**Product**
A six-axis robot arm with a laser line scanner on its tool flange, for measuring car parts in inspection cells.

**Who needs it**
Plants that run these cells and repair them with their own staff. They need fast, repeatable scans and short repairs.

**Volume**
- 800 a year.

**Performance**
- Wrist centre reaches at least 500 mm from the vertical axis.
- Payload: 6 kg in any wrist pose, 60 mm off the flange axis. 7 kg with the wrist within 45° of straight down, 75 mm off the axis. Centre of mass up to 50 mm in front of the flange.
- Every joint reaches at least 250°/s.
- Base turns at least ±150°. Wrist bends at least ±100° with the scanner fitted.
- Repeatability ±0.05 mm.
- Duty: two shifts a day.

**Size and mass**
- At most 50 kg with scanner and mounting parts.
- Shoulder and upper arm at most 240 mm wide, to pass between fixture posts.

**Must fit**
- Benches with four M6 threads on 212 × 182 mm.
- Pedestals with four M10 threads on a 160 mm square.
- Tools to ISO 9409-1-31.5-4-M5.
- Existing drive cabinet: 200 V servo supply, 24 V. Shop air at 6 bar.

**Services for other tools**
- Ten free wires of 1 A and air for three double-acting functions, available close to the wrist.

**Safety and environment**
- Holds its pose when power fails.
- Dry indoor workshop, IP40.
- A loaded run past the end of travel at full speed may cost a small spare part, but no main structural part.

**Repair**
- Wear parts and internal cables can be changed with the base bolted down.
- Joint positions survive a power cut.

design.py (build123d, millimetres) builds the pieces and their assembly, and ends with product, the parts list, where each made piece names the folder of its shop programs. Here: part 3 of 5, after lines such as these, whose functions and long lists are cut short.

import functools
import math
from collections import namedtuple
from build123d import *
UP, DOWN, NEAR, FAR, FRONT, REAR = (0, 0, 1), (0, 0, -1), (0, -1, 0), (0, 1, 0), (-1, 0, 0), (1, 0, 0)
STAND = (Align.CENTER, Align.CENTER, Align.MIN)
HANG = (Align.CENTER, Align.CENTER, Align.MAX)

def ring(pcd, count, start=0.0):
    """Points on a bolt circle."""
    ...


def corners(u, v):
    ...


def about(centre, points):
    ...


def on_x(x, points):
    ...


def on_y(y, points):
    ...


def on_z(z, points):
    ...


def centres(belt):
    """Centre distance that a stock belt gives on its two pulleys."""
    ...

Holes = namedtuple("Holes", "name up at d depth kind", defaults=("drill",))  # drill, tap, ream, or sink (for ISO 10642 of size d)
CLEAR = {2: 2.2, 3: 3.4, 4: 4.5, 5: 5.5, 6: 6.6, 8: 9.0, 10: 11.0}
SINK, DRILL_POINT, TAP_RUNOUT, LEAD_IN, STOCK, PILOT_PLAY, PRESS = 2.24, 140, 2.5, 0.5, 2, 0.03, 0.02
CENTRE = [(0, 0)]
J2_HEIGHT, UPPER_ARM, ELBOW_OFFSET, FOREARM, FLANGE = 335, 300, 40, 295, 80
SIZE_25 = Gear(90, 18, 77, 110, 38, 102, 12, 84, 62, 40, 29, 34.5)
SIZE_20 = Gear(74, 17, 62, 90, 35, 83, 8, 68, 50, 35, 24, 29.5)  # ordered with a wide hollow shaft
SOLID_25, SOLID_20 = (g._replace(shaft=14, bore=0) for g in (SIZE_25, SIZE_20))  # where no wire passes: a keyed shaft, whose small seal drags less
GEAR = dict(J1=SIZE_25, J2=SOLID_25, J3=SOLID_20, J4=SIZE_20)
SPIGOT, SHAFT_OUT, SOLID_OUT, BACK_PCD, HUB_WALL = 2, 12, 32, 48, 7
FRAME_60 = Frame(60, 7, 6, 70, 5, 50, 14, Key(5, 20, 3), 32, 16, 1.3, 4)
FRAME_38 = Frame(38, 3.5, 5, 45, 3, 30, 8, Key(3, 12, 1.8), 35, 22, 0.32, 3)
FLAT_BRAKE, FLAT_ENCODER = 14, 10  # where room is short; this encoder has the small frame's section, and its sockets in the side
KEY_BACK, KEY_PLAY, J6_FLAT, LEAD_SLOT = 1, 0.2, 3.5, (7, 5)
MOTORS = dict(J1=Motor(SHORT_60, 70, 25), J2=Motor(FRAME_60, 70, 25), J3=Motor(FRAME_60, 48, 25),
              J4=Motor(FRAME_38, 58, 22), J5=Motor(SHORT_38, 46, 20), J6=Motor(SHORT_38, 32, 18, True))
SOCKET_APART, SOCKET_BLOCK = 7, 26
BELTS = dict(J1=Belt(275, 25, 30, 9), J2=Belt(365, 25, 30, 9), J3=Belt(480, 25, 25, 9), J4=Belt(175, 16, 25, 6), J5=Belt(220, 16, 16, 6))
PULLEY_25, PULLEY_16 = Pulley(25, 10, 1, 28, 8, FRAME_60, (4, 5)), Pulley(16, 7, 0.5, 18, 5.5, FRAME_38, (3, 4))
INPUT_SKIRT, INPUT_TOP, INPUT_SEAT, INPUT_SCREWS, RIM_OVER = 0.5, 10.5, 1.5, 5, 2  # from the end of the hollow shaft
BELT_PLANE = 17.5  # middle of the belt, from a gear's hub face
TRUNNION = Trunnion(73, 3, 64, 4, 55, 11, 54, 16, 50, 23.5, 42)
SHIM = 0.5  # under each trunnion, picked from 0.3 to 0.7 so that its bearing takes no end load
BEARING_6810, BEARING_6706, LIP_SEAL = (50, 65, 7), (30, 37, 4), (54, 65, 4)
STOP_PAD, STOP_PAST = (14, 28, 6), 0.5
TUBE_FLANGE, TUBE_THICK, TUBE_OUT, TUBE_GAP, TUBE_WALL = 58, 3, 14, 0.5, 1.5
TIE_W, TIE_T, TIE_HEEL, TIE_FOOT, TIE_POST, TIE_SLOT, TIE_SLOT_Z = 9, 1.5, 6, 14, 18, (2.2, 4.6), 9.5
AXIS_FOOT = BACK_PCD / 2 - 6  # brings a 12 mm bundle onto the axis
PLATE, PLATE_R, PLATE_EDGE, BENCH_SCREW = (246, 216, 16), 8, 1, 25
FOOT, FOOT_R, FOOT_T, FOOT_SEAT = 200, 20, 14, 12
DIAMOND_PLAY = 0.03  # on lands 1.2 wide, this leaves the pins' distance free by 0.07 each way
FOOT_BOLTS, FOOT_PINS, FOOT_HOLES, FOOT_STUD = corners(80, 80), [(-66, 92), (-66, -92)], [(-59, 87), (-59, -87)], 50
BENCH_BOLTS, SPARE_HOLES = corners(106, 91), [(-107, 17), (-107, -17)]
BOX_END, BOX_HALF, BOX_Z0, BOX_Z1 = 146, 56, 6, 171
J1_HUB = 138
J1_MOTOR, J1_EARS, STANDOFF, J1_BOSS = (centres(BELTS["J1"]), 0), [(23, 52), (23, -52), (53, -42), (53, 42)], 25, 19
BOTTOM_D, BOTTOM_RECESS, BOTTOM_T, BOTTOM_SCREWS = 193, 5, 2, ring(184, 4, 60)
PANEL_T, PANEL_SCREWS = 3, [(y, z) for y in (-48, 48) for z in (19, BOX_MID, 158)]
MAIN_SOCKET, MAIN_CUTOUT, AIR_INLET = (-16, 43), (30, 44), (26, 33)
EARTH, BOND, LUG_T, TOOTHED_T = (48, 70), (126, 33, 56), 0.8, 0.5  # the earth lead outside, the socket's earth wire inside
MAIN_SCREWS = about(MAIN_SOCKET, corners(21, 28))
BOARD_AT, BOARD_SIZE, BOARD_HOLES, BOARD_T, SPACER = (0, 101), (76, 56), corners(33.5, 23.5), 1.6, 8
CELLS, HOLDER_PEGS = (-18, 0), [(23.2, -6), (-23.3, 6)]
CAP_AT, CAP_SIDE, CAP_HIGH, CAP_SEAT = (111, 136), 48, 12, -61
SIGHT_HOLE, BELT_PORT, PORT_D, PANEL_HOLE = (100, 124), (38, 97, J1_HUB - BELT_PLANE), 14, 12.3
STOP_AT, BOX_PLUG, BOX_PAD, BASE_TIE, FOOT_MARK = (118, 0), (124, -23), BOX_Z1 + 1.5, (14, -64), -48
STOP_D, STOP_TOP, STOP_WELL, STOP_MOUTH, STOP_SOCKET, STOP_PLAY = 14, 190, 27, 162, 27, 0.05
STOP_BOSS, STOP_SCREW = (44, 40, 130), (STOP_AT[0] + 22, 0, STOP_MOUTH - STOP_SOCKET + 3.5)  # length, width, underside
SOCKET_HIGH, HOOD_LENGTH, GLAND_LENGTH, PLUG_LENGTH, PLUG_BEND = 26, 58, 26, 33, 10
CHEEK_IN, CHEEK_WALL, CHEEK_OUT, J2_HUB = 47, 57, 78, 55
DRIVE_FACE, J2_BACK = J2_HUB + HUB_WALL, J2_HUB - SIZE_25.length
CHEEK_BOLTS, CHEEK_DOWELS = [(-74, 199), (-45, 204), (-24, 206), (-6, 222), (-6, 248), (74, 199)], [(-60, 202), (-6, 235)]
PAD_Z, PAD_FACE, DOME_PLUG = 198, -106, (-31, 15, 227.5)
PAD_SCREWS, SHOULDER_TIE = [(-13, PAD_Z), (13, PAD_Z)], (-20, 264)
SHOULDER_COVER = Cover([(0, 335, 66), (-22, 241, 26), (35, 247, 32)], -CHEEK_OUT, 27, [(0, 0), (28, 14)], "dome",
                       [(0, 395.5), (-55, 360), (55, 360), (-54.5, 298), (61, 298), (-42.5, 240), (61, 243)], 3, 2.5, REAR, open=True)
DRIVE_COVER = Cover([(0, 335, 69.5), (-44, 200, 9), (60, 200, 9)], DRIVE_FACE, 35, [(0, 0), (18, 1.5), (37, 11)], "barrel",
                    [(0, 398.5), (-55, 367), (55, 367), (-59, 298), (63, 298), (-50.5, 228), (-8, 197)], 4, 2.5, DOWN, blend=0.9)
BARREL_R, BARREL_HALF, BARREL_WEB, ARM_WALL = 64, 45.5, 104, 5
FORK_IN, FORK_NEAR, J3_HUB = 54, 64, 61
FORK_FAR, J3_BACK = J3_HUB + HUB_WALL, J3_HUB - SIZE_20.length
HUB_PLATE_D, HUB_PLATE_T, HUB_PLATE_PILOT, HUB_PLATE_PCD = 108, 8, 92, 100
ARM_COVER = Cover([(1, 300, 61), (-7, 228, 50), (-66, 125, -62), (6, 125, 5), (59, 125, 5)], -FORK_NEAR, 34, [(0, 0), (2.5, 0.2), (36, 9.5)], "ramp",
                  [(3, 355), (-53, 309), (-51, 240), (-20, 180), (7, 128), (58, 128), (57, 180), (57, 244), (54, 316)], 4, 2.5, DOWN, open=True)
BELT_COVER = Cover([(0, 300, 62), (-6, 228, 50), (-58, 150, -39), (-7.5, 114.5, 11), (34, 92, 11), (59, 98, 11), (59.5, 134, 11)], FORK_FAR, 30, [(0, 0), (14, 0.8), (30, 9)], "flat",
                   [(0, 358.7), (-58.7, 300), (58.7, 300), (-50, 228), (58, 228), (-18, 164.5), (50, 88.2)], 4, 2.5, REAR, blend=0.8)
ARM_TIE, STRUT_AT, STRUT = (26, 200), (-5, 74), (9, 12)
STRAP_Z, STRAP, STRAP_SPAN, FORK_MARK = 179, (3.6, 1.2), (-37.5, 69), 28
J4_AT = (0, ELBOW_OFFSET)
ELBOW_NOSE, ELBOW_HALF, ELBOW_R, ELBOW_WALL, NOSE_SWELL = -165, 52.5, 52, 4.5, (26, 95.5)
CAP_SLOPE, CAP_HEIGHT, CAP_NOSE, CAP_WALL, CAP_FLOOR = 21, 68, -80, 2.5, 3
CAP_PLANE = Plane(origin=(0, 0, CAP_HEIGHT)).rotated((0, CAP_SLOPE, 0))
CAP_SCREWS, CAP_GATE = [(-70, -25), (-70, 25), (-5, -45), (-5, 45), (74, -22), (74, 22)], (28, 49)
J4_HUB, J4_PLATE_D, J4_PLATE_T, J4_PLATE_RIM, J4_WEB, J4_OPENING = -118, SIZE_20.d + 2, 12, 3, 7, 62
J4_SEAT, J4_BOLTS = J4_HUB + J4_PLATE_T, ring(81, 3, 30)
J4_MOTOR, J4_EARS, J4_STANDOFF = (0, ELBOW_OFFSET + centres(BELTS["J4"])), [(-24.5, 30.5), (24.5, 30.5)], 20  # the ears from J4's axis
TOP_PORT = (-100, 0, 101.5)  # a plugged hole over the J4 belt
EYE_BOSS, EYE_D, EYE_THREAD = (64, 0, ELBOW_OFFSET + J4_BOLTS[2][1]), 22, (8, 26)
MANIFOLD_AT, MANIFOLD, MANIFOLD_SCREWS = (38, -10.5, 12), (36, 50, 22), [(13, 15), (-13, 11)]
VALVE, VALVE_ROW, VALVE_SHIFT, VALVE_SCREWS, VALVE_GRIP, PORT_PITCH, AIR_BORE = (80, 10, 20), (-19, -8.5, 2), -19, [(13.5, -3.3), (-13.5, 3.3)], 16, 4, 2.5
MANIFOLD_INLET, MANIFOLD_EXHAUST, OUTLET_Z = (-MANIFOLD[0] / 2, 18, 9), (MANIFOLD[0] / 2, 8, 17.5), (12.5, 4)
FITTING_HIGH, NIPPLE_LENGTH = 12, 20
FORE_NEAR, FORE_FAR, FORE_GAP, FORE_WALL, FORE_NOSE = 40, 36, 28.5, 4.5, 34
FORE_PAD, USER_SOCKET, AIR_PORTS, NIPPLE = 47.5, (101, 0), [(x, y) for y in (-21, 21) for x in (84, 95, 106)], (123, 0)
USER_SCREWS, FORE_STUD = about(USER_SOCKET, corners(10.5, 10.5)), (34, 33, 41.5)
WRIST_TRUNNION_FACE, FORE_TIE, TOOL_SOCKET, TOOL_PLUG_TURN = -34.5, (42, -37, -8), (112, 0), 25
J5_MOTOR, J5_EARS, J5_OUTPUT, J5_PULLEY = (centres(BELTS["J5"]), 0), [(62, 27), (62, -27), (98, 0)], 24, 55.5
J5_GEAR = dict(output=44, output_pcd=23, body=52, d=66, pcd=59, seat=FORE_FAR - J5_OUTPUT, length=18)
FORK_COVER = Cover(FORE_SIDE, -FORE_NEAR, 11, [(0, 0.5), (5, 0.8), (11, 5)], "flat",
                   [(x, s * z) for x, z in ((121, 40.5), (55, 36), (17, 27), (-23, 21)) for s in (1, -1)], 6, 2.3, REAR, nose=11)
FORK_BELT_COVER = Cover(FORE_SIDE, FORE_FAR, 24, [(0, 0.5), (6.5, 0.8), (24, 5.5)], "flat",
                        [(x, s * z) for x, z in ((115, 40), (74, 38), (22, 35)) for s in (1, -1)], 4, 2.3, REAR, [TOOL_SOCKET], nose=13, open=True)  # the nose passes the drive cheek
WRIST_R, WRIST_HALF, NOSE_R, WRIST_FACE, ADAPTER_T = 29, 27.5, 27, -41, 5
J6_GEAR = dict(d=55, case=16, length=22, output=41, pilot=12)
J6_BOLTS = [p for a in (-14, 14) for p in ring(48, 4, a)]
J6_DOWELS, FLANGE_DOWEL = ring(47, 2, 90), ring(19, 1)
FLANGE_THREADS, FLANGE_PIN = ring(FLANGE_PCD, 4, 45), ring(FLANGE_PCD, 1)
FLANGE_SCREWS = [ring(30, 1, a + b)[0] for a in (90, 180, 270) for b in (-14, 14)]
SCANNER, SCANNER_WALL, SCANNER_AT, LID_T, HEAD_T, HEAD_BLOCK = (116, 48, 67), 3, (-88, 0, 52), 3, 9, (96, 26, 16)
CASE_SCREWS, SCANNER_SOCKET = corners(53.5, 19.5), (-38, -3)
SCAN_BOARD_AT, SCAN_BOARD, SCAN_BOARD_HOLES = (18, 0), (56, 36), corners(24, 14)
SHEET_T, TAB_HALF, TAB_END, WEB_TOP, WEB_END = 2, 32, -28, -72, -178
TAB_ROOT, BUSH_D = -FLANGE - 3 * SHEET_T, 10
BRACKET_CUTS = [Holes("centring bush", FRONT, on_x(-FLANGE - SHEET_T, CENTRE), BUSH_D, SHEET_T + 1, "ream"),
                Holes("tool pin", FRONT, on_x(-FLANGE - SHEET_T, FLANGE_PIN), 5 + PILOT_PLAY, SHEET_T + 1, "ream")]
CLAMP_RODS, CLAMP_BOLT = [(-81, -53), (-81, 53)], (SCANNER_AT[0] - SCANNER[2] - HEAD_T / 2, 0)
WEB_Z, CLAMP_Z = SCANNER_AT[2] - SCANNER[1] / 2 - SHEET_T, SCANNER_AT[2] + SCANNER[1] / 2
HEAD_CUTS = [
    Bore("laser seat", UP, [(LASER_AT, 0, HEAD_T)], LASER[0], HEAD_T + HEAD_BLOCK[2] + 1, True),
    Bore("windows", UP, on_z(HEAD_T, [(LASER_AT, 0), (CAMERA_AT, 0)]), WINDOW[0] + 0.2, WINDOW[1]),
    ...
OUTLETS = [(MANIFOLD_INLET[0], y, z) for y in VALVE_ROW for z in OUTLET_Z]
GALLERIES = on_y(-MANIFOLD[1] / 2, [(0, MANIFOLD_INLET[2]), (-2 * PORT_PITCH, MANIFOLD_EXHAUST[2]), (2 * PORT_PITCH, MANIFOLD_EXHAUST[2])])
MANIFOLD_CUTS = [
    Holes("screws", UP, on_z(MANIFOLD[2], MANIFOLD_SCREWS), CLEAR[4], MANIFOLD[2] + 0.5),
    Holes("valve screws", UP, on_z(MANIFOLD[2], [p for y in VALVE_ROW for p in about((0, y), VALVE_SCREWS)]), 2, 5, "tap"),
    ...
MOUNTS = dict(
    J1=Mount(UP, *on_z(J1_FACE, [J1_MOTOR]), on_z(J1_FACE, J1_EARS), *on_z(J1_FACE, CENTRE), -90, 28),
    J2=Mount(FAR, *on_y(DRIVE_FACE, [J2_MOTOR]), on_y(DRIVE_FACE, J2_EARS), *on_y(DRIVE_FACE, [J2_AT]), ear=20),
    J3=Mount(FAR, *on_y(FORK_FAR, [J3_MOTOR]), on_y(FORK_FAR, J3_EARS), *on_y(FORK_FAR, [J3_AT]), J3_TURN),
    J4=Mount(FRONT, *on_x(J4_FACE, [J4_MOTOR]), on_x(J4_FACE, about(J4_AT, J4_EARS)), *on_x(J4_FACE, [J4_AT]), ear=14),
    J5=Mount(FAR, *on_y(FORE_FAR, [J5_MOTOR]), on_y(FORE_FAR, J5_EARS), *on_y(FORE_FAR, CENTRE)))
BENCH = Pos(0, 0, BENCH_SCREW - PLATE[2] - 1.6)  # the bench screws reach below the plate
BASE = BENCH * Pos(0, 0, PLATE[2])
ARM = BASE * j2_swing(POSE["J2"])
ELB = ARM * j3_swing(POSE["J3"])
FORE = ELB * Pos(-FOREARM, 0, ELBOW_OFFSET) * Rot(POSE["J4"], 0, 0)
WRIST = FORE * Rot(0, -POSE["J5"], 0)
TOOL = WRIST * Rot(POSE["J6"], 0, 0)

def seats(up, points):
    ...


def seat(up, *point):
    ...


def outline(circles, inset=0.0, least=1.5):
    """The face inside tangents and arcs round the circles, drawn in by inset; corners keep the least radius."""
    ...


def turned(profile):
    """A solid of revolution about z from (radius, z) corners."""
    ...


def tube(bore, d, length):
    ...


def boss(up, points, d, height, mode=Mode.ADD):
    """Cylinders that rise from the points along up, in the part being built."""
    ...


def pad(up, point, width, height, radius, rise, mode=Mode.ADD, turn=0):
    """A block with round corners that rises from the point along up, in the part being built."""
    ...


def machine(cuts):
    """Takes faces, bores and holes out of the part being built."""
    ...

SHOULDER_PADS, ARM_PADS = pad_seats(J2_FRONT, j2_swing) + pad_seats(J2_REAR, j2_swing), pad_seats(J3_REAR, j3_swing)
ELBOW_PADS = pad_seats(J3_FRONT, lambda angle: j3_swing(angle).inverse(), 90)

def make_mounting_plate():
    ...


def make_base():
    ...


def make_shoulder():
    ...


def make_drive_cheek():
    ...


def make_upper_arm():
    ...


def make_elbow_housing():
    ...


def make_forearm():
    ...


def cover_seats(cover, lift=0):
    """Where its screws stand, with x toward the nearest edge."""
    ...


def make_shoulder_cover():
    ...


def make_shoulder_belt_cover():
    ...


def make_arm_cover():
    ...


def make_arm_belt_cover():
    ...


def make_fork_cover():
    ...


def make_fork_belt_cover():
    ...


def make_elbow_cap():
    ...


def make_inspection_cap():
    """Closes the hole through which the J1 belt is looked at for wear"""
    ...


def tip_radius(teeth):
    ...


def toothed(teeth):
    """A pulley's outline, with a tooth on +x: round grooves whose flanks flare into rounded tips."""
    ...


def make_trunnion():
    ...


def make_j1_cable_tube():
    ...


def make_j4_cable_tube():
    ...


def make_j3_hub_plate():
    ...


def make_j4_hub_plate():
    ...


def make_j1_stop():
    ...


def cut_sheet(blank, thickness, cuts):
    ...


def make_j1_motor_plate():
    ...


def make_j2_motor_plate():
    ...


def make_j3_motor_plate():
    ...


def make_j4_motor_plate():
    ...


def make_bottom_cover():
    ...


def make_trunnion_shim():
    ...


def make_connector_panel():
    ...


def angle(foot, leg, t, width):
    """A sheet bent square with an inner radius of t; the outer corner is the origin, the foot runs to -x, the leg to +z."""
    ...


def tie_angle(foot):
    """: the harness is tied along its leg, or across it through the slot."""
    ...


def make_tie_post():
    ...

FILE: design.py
def make_axis_post():
    """Holds wires and hoses on the axis of J4, so that the joint only twists them."""
    return tie_angle(AXIS_FOOT)


def bracket_web():
    with BuildSketch() as web:
        with Locations(((WEB_TOP + WEB_END) / 2, 0)):
            RectangleRounded(WEB_TOP - WEB_END, SCANNER[0], 2)
        with Locations((TAB_ROOT, 0)):
            Rectangle(40, 2 * (TAB_HALF + 3), align=(Align.MIN, Align.CENTER), mode=Mode.SUBTRACT)
        with Locations(*CLAMP_RODS, CLAMP_BOLT):
            Circle(CLEAR[4] / 2, mode=Mode.SUBTRACT)
    return web.sketch


def make_scanner_bracket():
    """Drawn in the tool's frame: the tab lies on the flange, the web carries the scanner."""
    with BuildPart() as bracket:
        extrude(Pos(0, 0, WEB_Z) * bracket_web(), SHEET_T, dir=UP)
        with Locations(seat(DOWN, -FLANGE, 0, WEB_Z + SHEET_T)):
            add(angle(3 * SHEET_T, WEB_Z + SHEET_T - TAB_END, SHEET_T, 2 * TAB_HALF))
        boss(FRONT, on_x(-FLANGE, FLANGE_THREADS), CLEAR[5], SHEET_T, Mode.SUBTRACT)
        machine(BRACKET_CUTS)
    return bracket.part


# ================================================================ scanner, manifold and boards
def scanner_section():
    with BuildSketch() as section:
        RectangleRounded(*SCANNER[:2], 2)
        with BuildSketch(mode=Mode.SUBTRACT) as void:
            Rectangle(SCANNER[0] - 2 * SCANNER_WALL, SCANNER[1] - 2 * SCANNER_WALL)
            with Locations(*CASE_SCREWS):
                Rectangle(7, 7, mode=Mode.SUBTRACT)
            fillet(void.vertices(), 2)
    return section.sketch


CASE_CUTS = [Holes("lid screws", DOWN, on_z(0, CASE_SCREWS), 3, 9, "tap"), Holes("head screws", UP, on_z(SCANNER[2], CASE_SCREWS), 3, 9, "tap")]


def make_scanner_case():
    return cut_sheet(scanner_section(), SCANNER[2], CASE_CUTS)


def make_optics_head():
    with BuildPart() as head:
        pad(UP, (0, 0, 0), *SCANNER[:2], 2, HEAD_T)
        pad(DOWN, (0, 0, 0), *HEAD_BLOCK[:2], 3, HEAD_BLOCK[2])
        machine(HEAD_CUTS)
    return head.part


def make_valve_manifold():
    with BuildPart() as block:
        pad(UP, (0, 0, 0), *MANIFOLD[:2], 2, MANIFOLD[2])
        machine(MANIFOLD_CUTS)
    return block.part


def bare_board(size, holes, pegs=()):
    with BuildPart() as board:
        Box(*size, BOARD_T, align=STAND)
        boss(UP, on_z(0, holes), 3.2, BOARD_T, Mode.SUBTRACT)
        for row in pegs:
            boss(UP, on_z(0, row), 2.6, BOARD_T, Mode.SUBTRACT)
    return board.part


def make_battery_board():
    return bare_board(BOARD_SIZE, BOARD_HOLES, [about((0, y), HOLDER_PEGS) for y in CELLS])


def make_scanner_board():
    return bare_board(SCAN_BOARD, SCAN_BOARD_HOLES)


# ================================================================ bought units
def bored(body, *holes):
    """A bought part with plain holes: (up, mouths, diameter, depth)."""
    with BuildPart() as piece:
        add(body)
        for up, at, d, depth in holes:
            with Locations(*seats(up, at)):
                Cylinder(d / 2, depth, align=HANG, mode=Mode.SUBTRACT)
    return piece.part


def hub_threads(g):
    return UP, on_z(0, ring(g.hub_pcd, g.bolts, 180 / g.bolts)), 4, 11


def back_threads(g):
    return DOWN, on_z(-g.length - SPIGOT, ring(BACK_PCD, 4)), 4, 8


def shaft_threads(g):
    return UP, on_z(SHAFT_OUT, ring(g.shaft_pcd, INPUT_SCREWS)), 3, 8


def flange_holes(g):
    return on_z(-g.hub_length, ring(g.pcd, g.bolts, 180 / g.bolts))


def race(g, play):
    """The crossed roller bearing's vee, from the hub's end to the back."""
    r, z = g.hub / 2 - 2 + play, 12 - g.length
    return [(r, z + 2.5), (r + 2.5, z), (r, z - 2.5)]


@functools.cache
def circular_spline(g):
    """Rigid ring of a strain wave unit, with the inner ring of its crossed roller bearing."""
    hub, shaft, cup, end = (g.hub - PILOT_PLAY) / 2, g.shaft / 2 + 0.05, g.cup / 2, 7.5 - g.length
    return bored(turned([(shaft, 0), (hub - 0.5, 0), (hub, -0.5), (hub, 0.3 - g.hub_length), (g.hub / 2 - 2, 0.3 - g.hub_length), *race(g, 0), (g.hub / 2 - 2, end),
                         (cup + 2, end), (cup + 2, -19), (cup + 0.7, -19), (cup + 0.7, -7), (shaft, -7)]), hub_threads(g))


@functools.cache
def flexspline(g):
    """Its flexible hat, with the bearing's outer ring and the back plate."""
    back, shaft, cup, spigot, groove = -g.length, g.shaft / 2 + 0.05, g.cup / 2, (g.spigot - PILOT_PLAY) / 2, g.spigot / 2 + 1.5
    inner = g.hub / 2 - 1.95
    return bored(turned([(g.bore / 2, back - SPIGOT), (spigot - 0.4, back - SPIGOT), (spigot, back - SPIGOT + 0.4), (spigot, back), (groove, back), (groove, back + 1.2),
                         (groove + 2, back + 1.2), (groove + 2, back), (g.d / 2, back), (g.d / 2, -g.hub_length), (inner, -g.hub_length), *race(g, 0.05), (inner, back + 7),
                         (cup + 0.6, back + 7), (cup + 0.6, -8), (cup, -8), (cup, back + 7), (shaft, back + 7), (shaft, back + 1), (g.bore / 2, back + 1)]),
                 (UP, flange_holes(g), CLEAR[4], g.length), back_threads(g))


@functools.cache
def wave_generator(g):
    shaft, cam, end, out = (g.shaft - PILOT_PLAY) / 2, g.cup / 2 - 0.05, 1.1 - g.length, SHAFT_OUT if g.bore else SOLID_OUT
    body = turned([(g.bore / 2, end), (shaft, end), (shaft, -18), (cam, -18), (cam, -9), (shaft + 2, -9), (shaft + 2, -7.1), (shaft, -7.1),
                   (shaft, out - 0.5), (shaft - 0.5, out), (g.bore / 2, out)])
    return bored(body, shaft_threads(g)) if g.bore else keyed(body, FRAME_60, out)


@functools.cache
def o_ring(g):
    return Torus((g.spigot + 3 + 1.5) / 2, 0.75)


J5_THREADS = (DOWN, on_z(0, ring(J5_GEAR["output_pcd"], 6)), 4, 5.5)
J6_THREADS = (UP, on_z(J6_GEAR["length"], FLANGE_SCREWS), 3, 5.5)


def flatted(body, start):
    """A shaft with its flat, from start to the end."""
    return body - Pos(J6_FLAT, 0, start) * Box(5, 20, 60, align=(Align.MIN, Align.CENTER, Align.MIN))


@functools.cache
def parallel_key(key):
    with BuildPart() as piece:
        with BuildSketch():
            SlotOverall(key.length, key.side, rotation=90)
        extrude(amount=key.side)
    return piece.part


def key_seat(frame, end):
    """The floor of the keyway in a shaft that ends at this z."""
    return seat(REAR, frame.shaft / 2 - frame.key.sunk, 0, end - KEY_BACK - frame.key.length / 2)


def key_top(frame):
    return frame.shaft / 2 - frame.key.sunk + frame.key.side


def keyed(body, frame, end):
    return body - key_seat(frame, end) * parallel_key(frame.key)


def pulley_thread(p):
    return REAR, [(p.hub / 2, 0, p.width + p.rim + p.hub_length / 2)], p.screw[0], p.hub / 2 - key_top(p.frame)


@functools.cache
def stock_pulley(p):
    """The key carries the torque; the set screw on it only keeps the pulley in line."""
    with BuildPart() as pulley:
        extrude(toothed(p.teeth), p.width, dir=UP)
        boss(UP, on_z(p.width, CENTRE), p.hub, p.rim + p.hub_length)
        if p.rim:
            boss(UP, [(0, 0, -p.rim), (0, 0, p.width)], 2 * (tip_radius(p.teeth) + RIM_OVER), p.rim)
        with BuildSketch():
            Circle(p.frame.shaft / 2)
            Rectangle(key_top(p.frame) + KEY_PLAY, p.frame.key.side, align=(Align.MIN, Align.CENTER))
        extrude(amount=30, both=True, mode=Mode.SUBTRACT)
    return bored(pulley.part, pulley_thread(p))


def j5_gear():
    """Circular spline, flexspline with output, wave generator; z = 0 is the output face."""
    out, body, seat_z, top = (J5_GEAR["output"] - PILOT_PLAY) / 2, (J5_GEAR["body"] - PILOT_PLAY) / 2, J5_GEAR["seat"], J5_GEAR["length"]
    shaft = FRAME_38.shaft / 2 - 0.01
    case = turned([(out + 0.05, 5), (body, 5), (body, seat_z), (J5_GEAR["d"] / 2, seat_z), (J5_GEAR["d"] / 2, top), (shaft + 0.05, top), (shaft + 0.05, top - 2.5),
                   (out + 0.05, top - 2.5), (out + 0.05, 9), (out + 1.55, 7.5), (out + 0.05, 6)])
    output = turned([(0, 0), (out - 0.5, 0), (out, 0.5), (out, 6), (out + 1.5, 7.5), (out, 9), (out, top - 3), (out - 0.6, top - 3), (out - 0.6, 9), (0, 9)])
    cam = turned([(0, 9.1), (out - 0.65, 9.1), (out - 0.65, top - 2.6), (shaft, top - 2.6), (shaft, J5_PULLEY - J5_OUTPUT), (0, J5_PULLEY - J5_OUTPUT)])
    return bored(case, (UP, on_z(top, ring(J5_GEAR["pcd"], 8, 22.5)), CLEAR[3], 7)), bored(output, J5_THREADS), keyed(cam, FRAME_38, J5_PULLEY - J5_OUTPUT)

def j6_gear():
    """The same three parts; z = 0 lies on the adapter, and the wave generator sits on the motor's flatted shaft."""
    out, d, top, spigot = J6_GEAR["output"] / 2, J6_GEAR["d"] / 2, J6_GEAR["length"], (FRAME_38.pilot - PILOT_PLAY) / 2
    case = turned([(8, -SPIGOT), (spigot, -SPIGOT), (spigot, 0), (d, 0), (d, 4), (d - 0.4, 4.4), (d, 4.8), (d, J6_GEAR["case"] - 0.5), (d - 0.5, J6_GEAR["case"]),
                   (out + 0.05, J6_GEAR["case"]), (out + 0.05, 15), (out + 1.05, 14), (out + 0.05, 13), (out + 0.05, 11.5), (18.1, 11.5), (18.1, 1.5), (8, 1.5)])
    output = turned([(0, 14), (12, 14), (12, 12), (17.5, 12), (17.5, 2), (18, 2), (18, 12), (out, 12), (out, 13), (out + 1, 14), (out, 15), (out, top),
                     (J6_GEAR["pilot"] / 2 + 0.5, top), (J6_GEAR["pilot"] / 2, top - 0.5), (J6_GEAR["pilot"] / 2, top - 3), (0, top - 3)])
    cam = turned([(0, 1.6), (17.45, 1.6), (17.45, 8), (8, 8), (8, 13.9), (0, 13.9)]) - flatted(Cylinder(FRAME_38.shaft / 2, 40), -20)
    return bored(case, (UP, on_z(J6_GEAR["case"], J6_BOLTS), CLEAR[3], 17)), bored(output, J6_THREADS, (UP, on_z(top, FLANGE_DOWEL), 3 + PILOT_PLAY, 3.5)), cam


def motor_section(frame, top, length):
    """A length of the motor's square body, with its corners open for the flange screws."""
    with BuildPart() as body:
        with BuildSketch(Plane.XY.offset(top)):
            Rectangle(frame.side, frame.side)
            with PolarLocations(frame.pcd / 2 - frame.screw - 0.3, 4, 45):
                Rectangle(frame.side, frame.side, align=(Align.MIN, Align.CENTER), mode=Mode.SUBTRACT)
        extrude(amount=-length)
    return body.part


@functools.cache
def motor_stator(m):
    f = m.frame
    with BuildPart() as case:
        add(motor_section(f, 0, m.length))
        pad(DOWN, (0, 0, 0), f.side, f.side, f.corner, f.flange)
        Cylinder((f.pilot - PILOT_PLAY) / 2, 2.5, align=STAND)
        boss(DOWN, on_z(0, ring(f.pcd, 4, 45)), CLEAR[f.screw], f.flange, Mode.SUBTRACT)
        boss(DOWN, on_z(3, CENTRE), f.shaft + 0.08, m.length + 3, Mode.SUBTRACT)
        boss(DOWN, on_z(-9, CENTRE), f.side / 2 + 1, m.length - 15, Mode.SUBTRACT)
    return case.part


@functools.cache
def motor_rotor(m):
    f, r = m.frame, m.frame.shaft / 2 - 0.01
    end = -m.length - f.brake - 1.5
    disc = [(r, -m.length - 3), (f.side * 0.32, -m.length - 3), (f.side * 0.32, -m.length - 6), (r, -m.length - 6)]
    rotor = turned([(0, m.shaft), (r - 0.4, m.shaft), (r, m.shaft - 0.4), (r, -9.1), (f.side / 4, -9.1), (f.side / 4, 6.1 - m.length), (r, 6.1 - m.length), *disc, (r, end), (0, end)])
    return flatted(rotor, 3.5) if m.direct else keyed(rotor, f, m.shaft)


def lead_slot(m):
    """The leads leave a potted strain relief on the J5 axis, and lie in this slot while the motor goes in."""
    length = FLAT_BRAKE + FLAT_ENCODER
    pad(FRONT, (m.frame.side / 2, 0, WRIST_FACE - length), LEAD_SLOT[0], 2 * length + LEAD_SLOT[0], 3, LEAD_SLOT[1], Mode.SUBTRACT)


@functools.cache
def motor_brake(m):
    """Springs press the disc; 24 V lifts them."""
    f = m.frame
    with BuildPart() as brake:
        add(motor_section(f, -m.length, f.brake))
        boss(DOWN, on_z(-m.length, CENTRE), f.side * 0.67, 6.3, Mode.SUBTRACT)
        boss(DOWN, on_z(-m.length, CENTRE), f.shaft + 1, f.brake, Mode.SUBTRACT)
        if m.direct:
            lead_slot(m)
    return brake.part


def motor_sockets(m):
    """Way out, and the mouths of the power and the encoder socket."""
    f = m.frame
    end = -m.length - f.brake - f.encoder
    if f.encoder == FLAT_ENCODER:
        return REAR, [(FRAME_38.side / 2, s * SOCKET_APART, end + f.encoder / 2) for s in (-1, 1)]
    return DOWN, [(s * SOCKET_APART, -f.side / 5, end) for s in (1, -1)]


@functools.cache
def motor_encoder(m):
    f, (out, (power, signal)) = m.frame, motor_sockets(m)
    top, inward = -m.length - f.brake, tuple(-Vector(out))
    with BuildPart() as cap:
        add(motor_section(FRAME_38 if out == REAR else f, top, f.encoder))
        boss(DOWN, on_z(top, CENTRE), f.shaft + 1, 2, Mode.SUBTRACT)
        if m.direct:
            lead_slot(m)
        else:
            if out == REAR:
                pad(inward, (Vector(power) + signal) / 2, SOCKET_BLOCK, f.encoder, 0, 8)
            pad(inward, power, 10.3, 7.3, 0, 6, Mode.SUBTRACT)  # Micro-Fit
            pad(inward, signal, 9.2, 4.6, 0, 3, Mode.SUBTRACT)  # JST GH
    return cap.part


def toothed_belt(b):
    wheels = [(0, 0, tip_radius(b.driver) + 0.02), (centres(b), 0, tip_radius(b.driven) + 0.02)]
    return extrude(outline(wheels, -1.7) - outline(wheels), b.width / 2, both=True)


@functools.cache
def bearing_rings(bore, d, width):
    r0, r1, wall, edge = bore / 2, d / 2, (d - bore) / 4 - 0.03, 0.5
    return (turned([(r0 + edge, 0), (r0 + wall, 0), (r0 + wall, width), (r0 + edge, width), (r0, width - edge), (r0, edge)]),
            turned([(r1 - wall, 0), (r1 - edge, 0), (r1, edge), (r1, width - edge), (r1 - edge, width), (r1 - wall, width)]))


def lip_seal():
    r0, r1, width = LIP_SEAL[0] / 2, LIP_SEAL[1] / 2, LIP_SEAL[2] - 0.4
    return turned([(r1, 0), (r1, width), (r1 - 1.2, width), (r1 - 1.2, 1.1), (r0 + 1.8, 1.1), (r0 + 1.2, width - 0.4), (r0, width - 0.4), (r0, width - 1.2), (r0 + 0.8, 0)])


# ================================================================ standard parts and fittings
CAP_HEAD = {2: (3.8, 1.5), 3: (5.5, 2.5), 4: (7, 3), 5: (8.5, 4), 6: (10, 5), 8: (13, 6), 10: (16, 8)}  # head, key


def hexagon(across, z0, z1):
    return Pos(0, 0, z0) * extrude(RegularPolygon(across / 2, 6, major_radius=False), z1 - z0)


def shank(d, length):
    return [(0, -length), (0.38 * d, -length), (d / 2, 0.12 * d - length)]


@functools.cache
def cap_screw(d, length):
    head, key = CAP_HEAD[d]
    return turned([*shank(d, length), (d / 2, 0), (head / 2, 0), (head / 2, 0.9 * d), (head / 2 - 0.1 * d, d), (0, d)]) - hexagon(key, 0.45 * d, d)


@functools.cache
def button_screw(d, length):
    head = [(0.95 * d, 0), (0.95 * d, 0.08 * d), (0.86 * d, 0.22 * d), (0.66 * d, 0.41 * d), (0.39 * d, 0.55 * d), (0, 0.55 * d)]
    return turned([*shank(d, length), (d / 2, 0), *head]) - hexagon(0.62 * d, 0.2 * d, d)


@functools.cache
def sunk_screw(d, length):
    return turned([*shank(d, length), (d / 2, -0.62 * d), (SINK * d / 2, 0), (0, 0)]) - hexagon(0.62 * d, -0.44 * d, 0)


@functools.cache
def set_screw(d, length):
    return turned([*shank(d, length), (d / 2, 0), (0, 0)]) - hexagon(d / 2, -0.39 * length, 0)


@functools.cache
def dowel(d, length):
    return turned([(0, 0), (0.4 * d, 0), (d / 2, 0.1 * d), (d / 2, length - 0.1 * d), (0.4 * d, length), (0, length)])


def diamond_pin(d, length):
    """Its upper half bears along x only, so that the distance to the round pin is free."""
    with BuildPart() as pin:
        add(dowel(d, length))
        with BuildSketch(Plane.XY.offset(length / 2)):
            Circle(d)
            lands = Circle((d - DIAMOND_PLAY) / 2, mode=Mode.PRIVATE)
            add(lands & Polygon((0.65 * d, 0), (0, 0.4 * d), (-0.65 * d, 0), (0, -0.4 * d), align=None, mode=Mode.PRIVATE), mode=Mode.SUBTRACT)
        extrude(amount=length, mode=Mode.SUBTRACT)
    return pin.part


@functools.cache
def nut(d, across, height):
    r = across / 2
    return hexagon(across, 0, height) & turned([(d / 2, 0), (r, 0), (1.2 * r, 0.12 * r), (1.2 * r, height - 0.12 * r), (r, height), (d / 2, height)])


def wing_nut():
    with BuildPart() as wing:
        Cone(4, 3.2, 5.2, align=STAND)
        with BuildSketch(Plane.XZ):
            Polygon((3, 1.8), (10, 9.2), (6.8, 10.4), (2.6, 5.2), align=None)
            mirror(about=Plane.YZ)
        extrude(amount=0.8, both=True)
        Cylinder(2, 12, mode=Mode.SUBTRACT)
    return wing.part


@functools.cache
def spacer(d, length, stud, across=0):
    """Hexagon spacer: its stud points to -z."""
    return bored(hexagon(across or CAP_HEAD[d][0], 0, length) + Cylinder(d / 2, stud, align=HANG), (UP, [(0, 0, length)], d, min(length - 1, 10)))


def eye_plug():
    """Closes the thread for the lifting eye."""
    return turned([*shank(EYE_THREAD[0], 8), (EYE_THREAD[0] / 2, 0), (6.5, 0), (6.5, 1.1), (6, 1.5), (0, 1.5)]) - hexagon(4, -1.5, 1.5)


def belt_port_plug():
    return hexagon(12, 0, 2) + turned([*shank(6, 4), (3, 0), (0, 0)])


def stud_bolt(d, length):
    return turned([*shank(d, length), (d / 2, -0.12 * d), (0.38 * d, 0), (0, 0)])


def tie_mount():
    """Screw-on saddle for a cable tie; the cable runs along x."""
    with BuildPart() as mount:
        Box(14, 9, 4, align=STAND)
        with Locations((4.5, 0, 1.6)):
            Box(3.2, 9, 1.4, mode=Mode.SUBTRACT)
        add(turned([(0, 0), (1.7, 0), (1.7, 1.5), (3, 1.5), (3, 4), (0, 4)]), mode=Mode.SUBTRACT)
    return mount.part


def fitting(thread, length, across, high, bore):
    """A push-in fitting: the thread points to -z from the hexagon."""
    return hexagon(across, 0, 3) + turned([(0, -length), (thread / 2, -length), (thread / 2, 0), (0.45 * across, 0), (0.45 * across, high), (0, high)]) - Cylinder(bore / 2, 60)


def round_fitting():
    """A push-in fitting that is driven by the hexagon in its bore."""
    return turned([(0, -4), (2.5, -4), (2.5, 0), (3.9, 0), (3.9, FITTING_HIGH), (0, FITTING_HIGH)]) - hexagon(AIR_BORE, -4, FITTING_HIGH)


def exhaust_nipple():
    """Leads the exhaust out through the elbow's back."""
    body = turned([(0, -4), (2.5, -4), (2.5, 0), (4.5, 0), (4.5, NIPPLE_LENGTH), (0, NIPPLE_LENGTH)])
    return bored(body - hexagon(3, -4, NIPPLE_LENGTH), NIPPLE_THREAD)


def silencer():
    return bored(hexagon(8, 0, 4) + turned([(0, -4), (2.5, -4), (2.5, 0), (3.5, 0), (3.5, 4), (2.5, 8), (0, 8)]), (DOWN, on_z(-4, CENTRE), 3, 10.5))


VALVE_SOCKET, NIPPLE_THREAD = (4, 0, VALVE[2]), (UP, on_z(NIPPLE_LENGTH, CENTRE), 5, 5.5)


def valve():
    """Its origin lies under the middle of the spool; both coils are at the -x end."""
    with BuildPart() as body:
        with Locations((VALVE_SHIFT, 0, 0)):
            Box(*VALVE, align=STAND)
        boss(UP, on_z(0, VALVE_SCREWS), CLEAR[2], VALVE[2], Mode.SUBTRACT)
        boss(UP, on_z(VALVE_GRIP, VALVE_SCREWS), 4.2, VALVE[2], Mode.SUBTRACT)
        boss(UP, [(k * PORT_PITCH, 0, 0) for k in range(-2, 3)], AIR_BORE, 4, Mode.SUBTRACT)
        pad(DOWN, VALVE_SOCKET, 5.4, 4.6, 0, 3, Mode.SUBTRACT)
    return body.part


def main_socket():
    """Bulkhead housing with its insert; z = 0 lies on the panel."""
    with BuildPart() as housing:
        pad(UP, (0, 0, 0), 50, 64, 4, 3)
        pad(UP, (0, 0, 0), 34, 58, 4, SOCKET_HIGH)
        pad(UP, (0, 0, 10), 42, 46, 3, SOCKET_HIGH - 10)
        pad(DOWN, (0, 0, 0), MAIN_CUTOUT[0] - 1, MAIN_CUTOUT[1] - 1, 3, PANEL_T + 2)
        boss(UP, on_z(0, corners(21, 28)), CLEAR[3], 3, Mode.SUBTRACT)
        pad(DOWN, (0, 0, SOCKET_HIGH), 27, 42, 2, 12, Mode.SUBTRACT)
    return housing.part


def main_plug():
    """Hood with its four captive locking screws; z = 0 lies on the housing."""
    with BuildPart() as hood:
        pad(UP, (0, 0, 0), 43, 60, 5, 14)
        for z, width, height in ((14, 43, 58), (HOOD_LENGTH, 38, 42)):
            with BuildSketch(Plane.XY.offset(z)):
                RectangleRounded(width, height, 5)
        loft()
        pad(FAR, (0, 20, 36), 31, 3, 1, 6.2)  # rib
        pad(FAR, (10, 18, HOOD_LENGTH - 8), 10, 12, 1, 10)  # lug
        boss(UP, on_z(1, corners(20, 25)), 9, 17)
        boss(UP, on_z(18, corners(21, 26)), 5.5, 3)
        pad(DOWN, (0, 0, 0), 26.9, 41.9, 2, 11.5)
        boss(DOWN, on_z(HOOD_LENGTH, CENTRE), 25, 40, Mode.SUBTRACT)
    return hood.part


def main_gland():
    return turned([(0, -8), (12.5, -8), (12.5, 0), (14, 0), (14, GLAND_LENGTH - 4), (11.5, GLAND_LENGTH), (0, GLAND_LENGTH)]) + hexagon(30, 0, 5) + hexagon(30, 10, 20)


def user_socket():
    """Square flange receptacle with its screwed cap."""
    with BuildPart() as socket:
        pad(UP, (0, 0, 0), 28, 28, 3, 2.5)
        add(turned([(0, -8), (8.8, -8), (8.8, 0), (9.5, 0), (9.5, 7), (11, 7), (11, 15), (10, 16), (4, 16), (4, 17.5), (0, 17.5)]))
        boss(UP, on_z(0, corners(10.5, 10.5)), CLEAR[3], 2.5, Mode.SUBTRACT)
        with PolarLocations(11.2, 18):
            with Locations((0, 0, 11)):
                Cylinder(0.7, 6, mode=Mode.SUBTRACT)
    return socket.part


def scanner_socket():
    return hexagon(17, 0, 3) + turned([(0, -8), (6, -8), (6, 12), (0, 12)])


def scanner_plug_nut():
    return hexagon(14, 0, 11) - Cylinder(6, 30)


def scanner_plug():
    ribs = [p for z in (24, 27, 30) for p in ((5.2, z), (4.2, z + 0.5), (4.2, z + 1.5), (5, z + 2))]
    return turned([(0, 0), (5.98, 0), (5.98, 3), (7, 3), (7, 9), *ribs, (4.6, PLUG_LENGTH), (0, PLUG_LENGTH)])


def angled_plug():
    """The cable leaves toward -x."""
    with BuildPart() as plug:
        add(turned([(0, 0), (5.98, 0), (5.98, 3), (7, 3), (7, PLUG_BEND + 5), (5, PLUG_BEND + 7), (0, PLUG_BEND + 7)]))
        with Locations(seat(FRONT, 0, 0, PLUG_BEND)):
            Cone(6, 4.6, PLUG_LENGTH, align=STAND)
    return plug.part


def cable_tie():
    """Drawn tight round the upper arm's belt side."""
    (front, rear), (_, (knee, _), (top, inset)) = STRAP_SPAN, BELT_COVER.steps
    path = [(front + 1, FORK_IN + 0.5, 1.4), (rear - 1, FORK_IN + 0.5, 1.4), (rear - 3, FORK_FAR + knee, 2), (rear - inset - 2.8, FORK_FAR + top - 3, 3.1),
            (front + inset + 4, FORK_FAR + top - 3, 3.1), (front + 3, FORK_FAR + knee, 2)]
    with BuildPart() as tie:
        extrude(outline(path, -STRAP[1]) - outline(path, least=1), STRAP[0], dir=UP)
        pad(FRONT, (front - 0.5, FORK_FAR + 6, STRAP[0] / 2), 6, 6, 1, 4.5)
        pad(FRONT, (front - 4, FORK_FAR + 6, STRAP[0] / 2), STRAP[1], STRAP[0], 0, 6)  # the cut tail
    return tie.part


def optics(d, length):
    """Laser module or camera head; z = 0 is its front."""
    return turned([(0, -1.5), (0.3 * d, -1.5), (0.36 * d, 0), (d / 2 - 0.02, 0), (d / 2 - 0.02, 1 - length), (d / 2 - 1, -length), (0, -length)])


# ================================================================ places
PANEL_OUT, CAP = BOX_END + PANEL_T, ELB * CAP_PLANE.location
LINK = dict(J1=BASE, J2=BASE, J3=ARM, J4=ELB, J5=FORE, J6=WRIST)
GEAR_AT = dict(J1=BASE * seat(DOWN, 0, 0, J1_HUB), J2=ARM * seat(FAR, 0, J2_HUB, 0), J3=ELB * seat(FAR, 0, J3_HUB, 0), J4=FORE * seat(REAR, FOREARM + J4_HUB, 0, 0),
               J5=FORE * seat(FAR, 0, J5_OUTPUT, 0), J6=WRIST * seat(FRONT, WRIST_FACE - ADAPTER_T, 0, 0))
HUB_AT = dict(J1=GEAR_AT["J1"], J2=BASE * seat(FAR, 0, J2_HUB, J2_HEIGHT), J3=ARM * seat(FAR, 0, J3_HUB, UPPER_ARM), J4=ELB * seat(REAR, J4_HUB, *J4_AT))
MOUNT_AT = {j: LINK[j] * seat(m.up, *m.at) * Rot(0, 0, m.turn) for j, m in MOUNTS.items()}
MOTOR_AT = MOUNT_AT | dict(J6=WRIST * seat(FRONT, WRIST_FACE, 0, 0) * Rot(0, 0, 180))
FLIP = Rot(180, 0, 0)
FLANGE_AT, SCAN = TOOL * seat(FRONT, -FLANGE, 0, 0), TOOL * seat(FRONT, *SCANNER_AT)
HEAD_AT, SCAN_SOCKET_AT = SCAN * Pos(0, 0, SCANNER[2]), SCAN * seat(DOWN, *SCANNER_SOCKET, -LID_T)
TOOL_SOCKET_AT = FORE * seats(FAR, on_y(FORE_FAR + FORK_BELT_COVER.depth, [TOOL_SOCKET]))[0]
TOOL_PLUG_AT = TOOL_SOCKET_AT * Pos(0, 0, 12) * Rot(0, 0, -TOOL_PLUG_TURN)
MAIN_AT, BLOCK_AT = BASE * seat(REAR, PANEL_OUT, *MAIN_SOCKET), ELB * Pos(MANIFOLD_AT)
VALVES_AT, EXHAUST_AT = [BLOCK_AT * Pos(0, y, MANIFOLD[2]) for y in VALVE_ROW], BLOCK_AT * seat(REAR, *MANIFOLD_EXHAUST)
BOARD_SEAT = BASE * seat(FRONT, BOX_END, *BOARD_AT)
BEARING_AT = dict(J2=ARM * seat(FAR, 0, -BARREL_HALF, 0), J3=ELB * seat(FAR, 0, -ELBOW_HALF, 0))
SHIM_AT = dict(J2=BASE * seat(NEAR, 0, -CHEEK_WALL, J2_HEIGHT), J3=ARM * seat(NEAR, 0, -FORK_NEAR, UPPER_ARM), J5=FORE * seat(NEAR, 0, WRIST_TRUNNION_FACE, 0))
TRUNNION_AT = {j: place * Pos(0, 0, SHIM) for j, place in SHIM_AT.items()}
BACK_AT = {j: GEAR_AT[j] * Pos(0, 0, -g.length - SPIGOT) * FLIP for j, g in GEAR.items()}
POST_AT = [BASE * Pos(*BASE_TIE, BOTTOM_RECESS) * Rot(0, 0, 90),
           BACK_AT["J1"] * Rot(0, 0, 180) * Pos(-BACK_PCD / 2, 0, TUBE_THICK),
           BACK_AT["J3"] * Pos(-BACK_PCD / 2, 0, STANDOFF) * Rot(0, 0, 90),
           BLOCK_AT * Pos(*MANIFOLD_SCREWS[0], MANIFOLD[2]) * Rot(0, 0, 90)]
AXIS_POST_AT = BACK_AT["J4"] * Rot(0, 0, -90) * Pos(-BACK_PCD / 2, 0, TUBE_THICK)
SADDLE_AT = [BASE * seat(NEAR, SHOULDER_TIE[0], -CHEEK_WALL - 1, SHOULDER_TIE[1]) * Rot(0, 0, 90), ARM * seat(NEAR, ARM_TIE[0], -FORK_NEAR, ARM_TIE[1]) * Rot(0, 0, 90),
             FORE * seat(NEAR, *FORE_TIE)]


def belt_level(j):
    """Middle of the belt above the motor's flange."""
    if j == "J5":
        return J5_PULLEY - PULLEY_16.width / 2 - FORE_FAR
    return abs((MOUNT_AT[j].inverse() * HUB_AT[j] * Pos(0, 0, BELT_PLANE)).position.Z)


def belt_at(j):
    pull = (MOUNT_AT[j].inverse() * LINK[j] * Pos(MOUNTS[j].toward)).position
    return MOUNT_AT[j] * Pos(0, 0, belt_level(j)) * Rot(0, 0, math.degrees(math.atan2(pull.Y, pull.X)))


def pulley_at(j, p):
    """The belt runs between the motor pulley's two rims; the hub lies where there is room."""
    return MOTOR_AT[j] * Pos(0, 0, belt_level(j)) * (Pos() if j in ("J2", "J3") else FLIP) * Pos(0, 0, BELTS[j].width / 2 + 0.5 - p.width)


LARGE_AT = [pulley_at(j, PULLEY_25) for j in ("J1", "J2", "J3")]
SMALL_AT = [pulley_at(j, PULLEY_16) for j in ("J4", "J5")]
SHOULDER_PULLEY_AT, ELBOW_PULLEY_AT = (HUB_AT[j] * Pos(0, 0, BELT_PLANE - PULLEY_25.width / 2) for j in ("J2", "J3"))
WRIST_PULLEY_AT = GEAR_AT["J5"] * Pos(0, 0, J5_PULLEY - J5_OUTPUT) * FLIP
PADS_AT = [frame * place for frame, places in ((BASE, SHOULDER_PADS), (ARM, ARM_PADS), (ELB, ELBOW_PADS)) for place in places]


def on_key(p):
    return seat(REAR, key_top(p.frame) + p.screw[1], *pulley_thread(p)[1][0][1:]) * set_screw(*p.screw)


def motor_key(j):
    m = MOTORS[j]
    return MOTOR_AT[j] * key_seat(m.frame, m.shaft) * parallel_key(m.frame.key)


def each(frame, up, points, part):
    return [frame * place * part for place in seats(up, points)]


def motor_screws(j):
    f = MOTORS[j].frame
    return each(MOTOR_AT[j], DOWN, on_z(-f.flange, ring(f.pcd, 4, 45)), cap_screw(f.screw, f.flange + f.plate))


def plate_screws(j):
    m, t = MOUNTS[j], MOTORS[j].frame.plate
    if j in ("J1", "J4"):
        return each(LINK[j], -Vector(m.up), m.ears, cap_screw(4, 10))
    return each(LINK[j], m.up, [Vector(p) + Vector(m.up) * t for p in m.ears], cap_screw(4, 10 if j == "J5" else 12))


def hub_screws(j):
    return each(HUB_AT[j] * Pos(0, 0, HUB_WALL), UP, hub_threads(GEAR[j])[1], cap_screw(4, 16))


def flange_screws(j):
    return each(GEAR_AT[j], UP, flange_holes(GEAR[j]), cap_screw(4, 30 if GEAR[j].d == SIZE_25.d else 25))


def pulley_screws(j):
    return each(HUB_AT[j] * Pos(0, 0, INPUT_TOP), UP, shaft_threads(GEAR[j])[1], cap_screw(3, 16))


def trunnion_screws(j, t, length):
    return each(TRUNNION_AT[j], UP, on_z(t.thick, ring(t.pcd, 4, 45)), button_screw(t.screw, length))


def tube_screws(j, post):
    """Three of the four; the fourth also holds the tie post."""
    return each(BACK_AT[j], UP, on_z(TUBE_THICK, ring(BACK_PCD, 4, post)[1:]), button_screw(4, 8))


def screw_length(cover):
    return 2 * math.ceil(cover.seat / 2) + 6


def cover_screws(frame, cover):
    return [frame * place * cap_screw(3, screw_length(cover)) for place in cover_seats(cover, cover.seat)]


if __name__ == "__main__":
    stop_pad = Box(*STOP_PAD, align=STAND)
    hollow_trunnion, shim, tie_post, seal, saddle, solenoid_valve = make_trunnion(), make_trunnion_shim(), make_tie_post(), lip_seal(), tie_mount(), valve()
    (j5_ring, j5_output, j5_cam), (j6_ring, j6_output, j6_cam) = j5_gear(), j6_gear()
    assembly = Compound(children=[
        BENCH * make_mounting_plate(),  # Mounting plate-1
        *each(BENCH, UP, on_z(FOOT_STUD + 0.5, FOOT_BOLTS), stud_bolt(10, FOOT_STUD)),  # Foot stud
        *each(BASE, UP, on_z(-9, FOOT_PINS[:1]), dowel(6, 18)),  # Foot pin
        *each(BASE, UP, on_z(-9, FOOT_PINS[1:]), diamond_pin(6, 18)),  # Diamond pin
        *each(BASE, UP, on_z(FOOT_SEAT, FOOT_BOLTS), tube(10.5, 20, 2)),  # Foot washer
        *each(BASE, UP, on_z(FOOT_SEAT + 2, FOOT_BOLTS), tube(10.2, 18.1, 2.2)),  # Foot spring washer
        *each(BASE, UP, on_z(FOOT_SEAT + 4.2, FOOT_BOLTS), nut(10, 16, 8.4)),  # Foot nut
        *each(BASE, UP, on_z(0, BENCH_BOLTS), tube(6.4, 12, 1.6)),  # Bench washer
        *each(BASE, UP, on_z(1.6, BENCH_BOLTS), cap_screw(6, BENCH_SCREW)),  # Bench screw
        BASE * make_base(),  # Base-1
        BASE * Pos(0, 0, BOTTOM_RECESS - BOTTOM_T) * make_bottom_cover(),  # Bottom cover-1
        *each(BASE, DOWN, on_z(BOTTOM_RECESS - BOTTOM_T, BOTTOM_SCREWS), button_screw(4, 8)),  # Bottom screw
        BASE * seat(REAR, BOX_END, 0, 0) * make_connector_panel(),  # Connector panel-1
        *each(BASE, REAR, on_x(PANEL_OUT, PANEL_SCREWS), button_screw(4, 10)),  # Panel screw
        MAIN_AT * main_socket(),  # Main socket-1
        *each(BASE, REAR, on_x(PANEL_OUT + 3, MAIN_SCREWS), cap_screw(3, 6)),  # Main socket screw
        MAIN_AT * Pos(0, 0, SOCKET_HIGH) * main_plug(),  # Main plug-1
        MAIN_AT * Pos(0, 0, SOCKET_HIGH + HOOD_LENGTH) * main_gland(),  # Main gland-1
        BASE * seat(REAR, PANEL_OUT, *AIR_INLET) * fitting(12, 12, 15, 12, 6),  # Air inlet-1
        BASE * seat(REAR, PANEL_OUT + TOOTHED_T + LUG_T, *EARTH) * cap_screw(4, 12),  # Earth screw-1
        BASE * seat(REAR, *BOND) * Pos(0, 0, TOOTHED_T + LUG_T) * cap_screw(4, 8),  # Bonding screw-1
        *each(BASE, REAR, [(PANEL_OUT, *EARTH), BOND], tube(4.3, 8, TOOTHED_T)),  # Toothed washer
        *each(BASE, FRONT, on_x(BOX_END, [AIR_INLET]), nut(12, 15, 3)),  # Panel nut
        *each(BOARD_SEAT, UP, on_z(0, BOARD_HOLES), spacer(3, SPACER, 3)),  # Battery board spacer
        BOARD_SEAT * Pos(0, 0, SPACER) * make_battery_board(),  # Battery board-1
        *each(BOARD_SEAT, UP, on_z(SPACER + BOARD_T, BOARD_HOLES), button_screw(3, 6)),  # Battery board screw
        *each(BASE, NEAR, on_y(CAP_SEAT, [CAP_AT]), make_inspection_cap()),  # Inspection cap
        *each(BASE, NEAR, on_y(CAP_SEAT - CAP_HIGH, [CAP_AT]), sunk_screw(5, 20)),  # Inspection cap screw
        BASE * Pos(*STOP_AT, STOP_MOUTH - STOP_SOCKET) * make_j1_stop(),  # J1 stop-1
        BASE * seat(REAR, STOP_AT[0] + (STOP_D - STOP_PLAY) / 2 + 12, *STOP_SCREW[1:]) * set_screw(4, 12),  # J1 stop screw-1
        BASE * Pos(*BOX_PLUG, BOX_Z1) * button_screw(5, 6),  # Box plug-1
        BASE * seat(NEAR, *BELT_PORT) * Pos(0, 0, 5) * tube(0, PORT_D + 0.4, 5),  # Port plug-1

        HUB_AT["J1"] * circular_spline(SIZE_25),  # J1 circular spline-1
        GEAR_AT["J1"] * flexspline(SIZE_25),  # J1 flexspline-1
        HUB_AT["J1"] * wave_generator(SIZE_25),  # J1 wave generator-1
        *hub_screws("J1"),  # J1 hub screw
        *flange_screws("J1"),  # J1 flange screw
        *pulley_screws("J1"),  # J1 pulley screw
        BACK_AT["J1"] * make_j1_cable_tube(),  # J1 cable tube-1
        *tube_screws("J1", 0),  # J1 tube screw
        MOUNT_AT["J1"] * make_j1_motor_plate(),  # J1 motor plate-1
        MOTOR_AT["J1"] * motor_stator(MOTORS["J1"]),  # J1 motor-1
        MOTOR_AT["J1"] * motor_rotor(MOTORS["J1"]),  # J1 rotor-1
        MOTOR_AT["J1"] * motor_brake(MOTORS["J1"]),  # J1 brake-1
        MOTOR_AT["J1"] * motor_encoder(MOTORS["J1"]),  # J1 encoder-1
        *motor_screws("J1"),  # J1 motor screw
        *plate_screws("J1"),  # J1 plate screw
        belt_at("J1") * toothed_belt(BELTS["J1"]),  # J1 belt-1

        BASE * make_shoulder(),  # Shoulder-1
        BASE * make_drive_cheek(),  # Drive cheek-1
        *each(BASE, FAR, on_y(DRIVE_FACE - 6.5, CHEEK_BOLTS), cap_screw(6, 20)),  # Cheek bolt
        *each(BASE, FAR, on_y(CHEEK_IN - 7.5, CHEEK_DOWELS), dowel(6, 14)),  # Cheek dowel
        *each(BASE, NEAR, on_y(PAD_FACE, PAD_SCREWS), cap_screw(8, 12)),  # Transport screw
        BASE * Pos(DOME_PLUG) * Pos(0, 0, -0.5) * cap_screw(4, 6),  # Dome plug-1
        BASE * make_shoulder_cover(),  # Shoulder cover-1
        *cover_screws(BASE, SHOULDER_COVER),  # Shoulder cover screw
        BASE * make_shoulder_belt_cover(),  # Shoulder belt cover-1
        *cover_screws(BASE, DRIVE_COVER),  # Shoulder belt cover screw
        HUB_AT["J2"] * circular_spline(SOLID_25),  # J2 circular spline-1
        GEAR_AT["J2"] * flexspline(SOLID_25),  # J2 flexspline-1
        HUB_AT["J2"] * wave_generator(SOLID_25),  # J2 wave generator-1
        *hub_screws("J2"),  # J2 hub screw
        *flange_screws("J2"),  # J2 flange screw
        *trunnion_screws("J2", TRUNNION, 12),  # J2 trunnion screw
        MOUNT_AT["J2"] * make_j2_motor_plate(),  # J2 motor plate-1
        MOTOR_AT["J2"] * motor_stator(MOTORS["J2"]),  # J2 motor-1
        MOTOR_AT["J2"] * motor_rotor(MOTORS["J2"]),  # J2 rotor-1
        MOTOR_AT["J2"] * motor_brake(MOTORS["J2"]),  # J2 brake-1
        MOTOR_AT["J2"] * motor_encoder(MOTORS["J2"]),  # J2 encoder-1
        *motor_screws("J2"),  # J2 motor screw
        *plate_screws("J2"),  # J2 plate screw
        belt_at("J2") * toothed_belt(BELTS["J2"]),  # J2 belt-1

        ARM * make_upper_arm(),  # Upper arm-1
        ARM * make_arm_cover(),  # Arm cover-1
        *cover_screws(ARM, ARM_COVER),  # Arm cover screw
        ARM * make_arm_belt_cover(),  # Arm belt cover-1
        *cover_screws(ARM, BELT_COVER),  # Arm belt cover screw
        HUB_AT["J3"] * Pos(0, 0, HUB_WALL) * make_j3_hub_plate(),  # J3 hub plate-1
        *each(HUB_AT["J3"], UP, on_z(HUB_WALL, ring(HUB_PLATE_PCD, 8, 22.5)), button_screw(4, 14)),  # Hub plate screw
        HUB_AT["J3"] * circular_spline(SOLID_20),  # J3 circular spline-1
        GEAR_AT["J3"] * flexspline(SOLID_20),  # J3 flexspline-1

        HUB_AT["J3"] * wave_generator(SOLID_20),  # J3 wave generator-1
        *hub_screws("J3"),  # J3 hub screw
        *flange_screws("J3"),  # J3 flange screw
        *trunnion_screws("J3", TRUNNION, 12),  # J3 trunnion screw
        MOUNT_AT["J3"] * make_j3_motor_plate(),  # J3 motor plate-1
        MOTOR_AT["J3"] * motor_stator(MOTORS["J3"]),  # J3 motor-1
        MOTOR_AT["J3"] * motor_rotor(MOTORS["J3"]),  # J3 rotor-1
        MOTOR_AT["J3"] * motor_brake(MOTORS["J3"]),  # J3 brake-1
        MOTOR_AT["J3"] * motor_encoder(MOTORS["J3"]),  # J3 encoder-1
        *motor_screws("J3"),  # J3 motor screw
        *plate_screws("J3"),  # J3 plate screw
        belt_at("J3") * toothed_belt(BELTS["J3"]),  # J3 belt-1

        ELB * make_elbow_housing(),  # Elbow housing-1
        CAP * make_elbow_cap(),  # Elbow cap-1
        *each(CAP, UP, on_z(CAP_FLOOR, CAP_SCREWS), cap_screw(3, 10)),  # Elbow cap screw
        ELB * seat(REAR, *EYE_BOSS) * eye_plug(),  # Eye plug-1
        ELB * Pos(TOP_PORT) * belt_port_plug(),  # Belt port plug-1
        BLOCK_AT * make_valve_manifold(),  # Valve manifold-1
        *each(BLOCK_AT, UP, [(*p, MANIFOLD[2] + t) for p, t in zip(MANIFOLD_SCREWS, (TIE_T, 0))], cap_screw(4, 30)),  # Manifold screw
        *each(BLOCK_AT, NEAR, GALLERIES, set_screw(4, 4)),  # Gallery plug
        BLOCK_AT * seat(FRONT, *MANIFOLD_INLET) * fitting(5, 4, 10, FITTING_HIGH, AIR_BORE),  # Manifold inlet-1
        *each(BLOCK_AT, FRONT, OUTLETS, round_fitting()),  # Manifold outlet
        EXHAUST_AT * exhaust_nipple(),  # Exhaust nipple-1
        EXHAUST_AT * Pos(0, 0, NIPPLE_LENGTH) * silencer(),  # Silencer-1
        *[place * solenoid_valve for place in VALVES_AT],  # Valve
        *[place * Pos(*p, VALVE_GRIP) * cap_screw(2, 20) for place in VALVES_AT for p in VALVE_SCREWS],  # Valve screw
        HUB_AT["J4"] * make_j4_hub_plate(),  # J4 hub plate-1
        *each(HUB_AT["J4"], UP, on_z(J4_PLATE_T + J4_WEB, J4_BOLTS), cap_screw(5, 16)),  # J4 web screw
        HUB_AT["J4"] * circular_spline(SIZE_20),  # J4 circular spline-1
        GEAR_AT["J4"] * flexspline(SIZE_20),  # J4 flexspline-1
        HUB_AT["J4"] * wave_generator(SIZE_20),  # J4 wave generator-1
        *hub_screws("J4"),  # J4 hub screw
        *flange_screws("J4"),  # J4 flange screw
        *pulley_screws("J4"),  # J4 pulley screw
        BACK_AT["J4"] * make_j4_cable_tube(),  # J4 cable tube-1
        *tube_screws("J4", 90),  # J4 tube screw
        *each(HUB_AT["J4"], UP, on_z(J4_PLATE_T, J4_EARS), spacer(4, J4_STANDOFF, 6, 10)),  # J4 standoff
        MOUNT_AT["J4"] * make_j4_motor_plate(),  # J4 motor plate-1
        MOTOR_AT["J4"] * motor_stator(MOTORS["J4"]),  # J4 motor-1
        MOTOR_AT["J4"] * motor_rotor(MOTORS["J4"]),  # J4 rotor-1
        MOTOR_AT["J4"] * motor_brake(MOTORS["J4"]),  # J4 brake-1
        MOTOR_AT["J4"] * motor_encoder(MOTORS["J4"]),  # J4 encoder-1
        *motor_screws("J4"),  # J4 motor screw
        *plate_screws("J4"),  # J4 plate screw
        belt_at("J4") * toothed_belt(BELTS["J4"]),  # J4 belt-1

        FORE * make_forearm(),  # Forearm-1
        FORE * make_fork_cover(),  # Fork cover-1
        *cover_screws(FORE, FORK_COVER),  # Fork cover screw
        FORE * make_fork_belt_cover(),  # Fork belt cover-1
        *cover_screws(FORE, FORK_BELT_COVER),  # Fork belt cover screw
        FORE * Pos(*USER_SOCKET, FORE_PAD) * user_socket(),  # User socket-1
        *each(FORE, UP, on_z(FORE_PAD + 2.5, USER_SCREWS), button_screw(3, 8)),  # User socket screw
        *each(FORE, UP, on_z(FORE_PAD, AIR_PORTS), fitting(8, 10, 9, 4, 4)),  # Air port
        FORE * Pos(*NIPPLE, FORE_PAD) * cap_screw(3, 6),  # Forearm plug-1
        FORE * Pos(FORE_STUD) * cap_screw(3, 5),  # Clip screw-1
        GEAR_AT["J5"] * j5_ring,  # J5 circular spline-1
        WRIST * seat(FAR, 0, J5_OUTPUT, 0) * j5_output,  # J5 flexspline-1
        GEAR_AT["J5"] * j5_cam,  # J5 wave generator-1
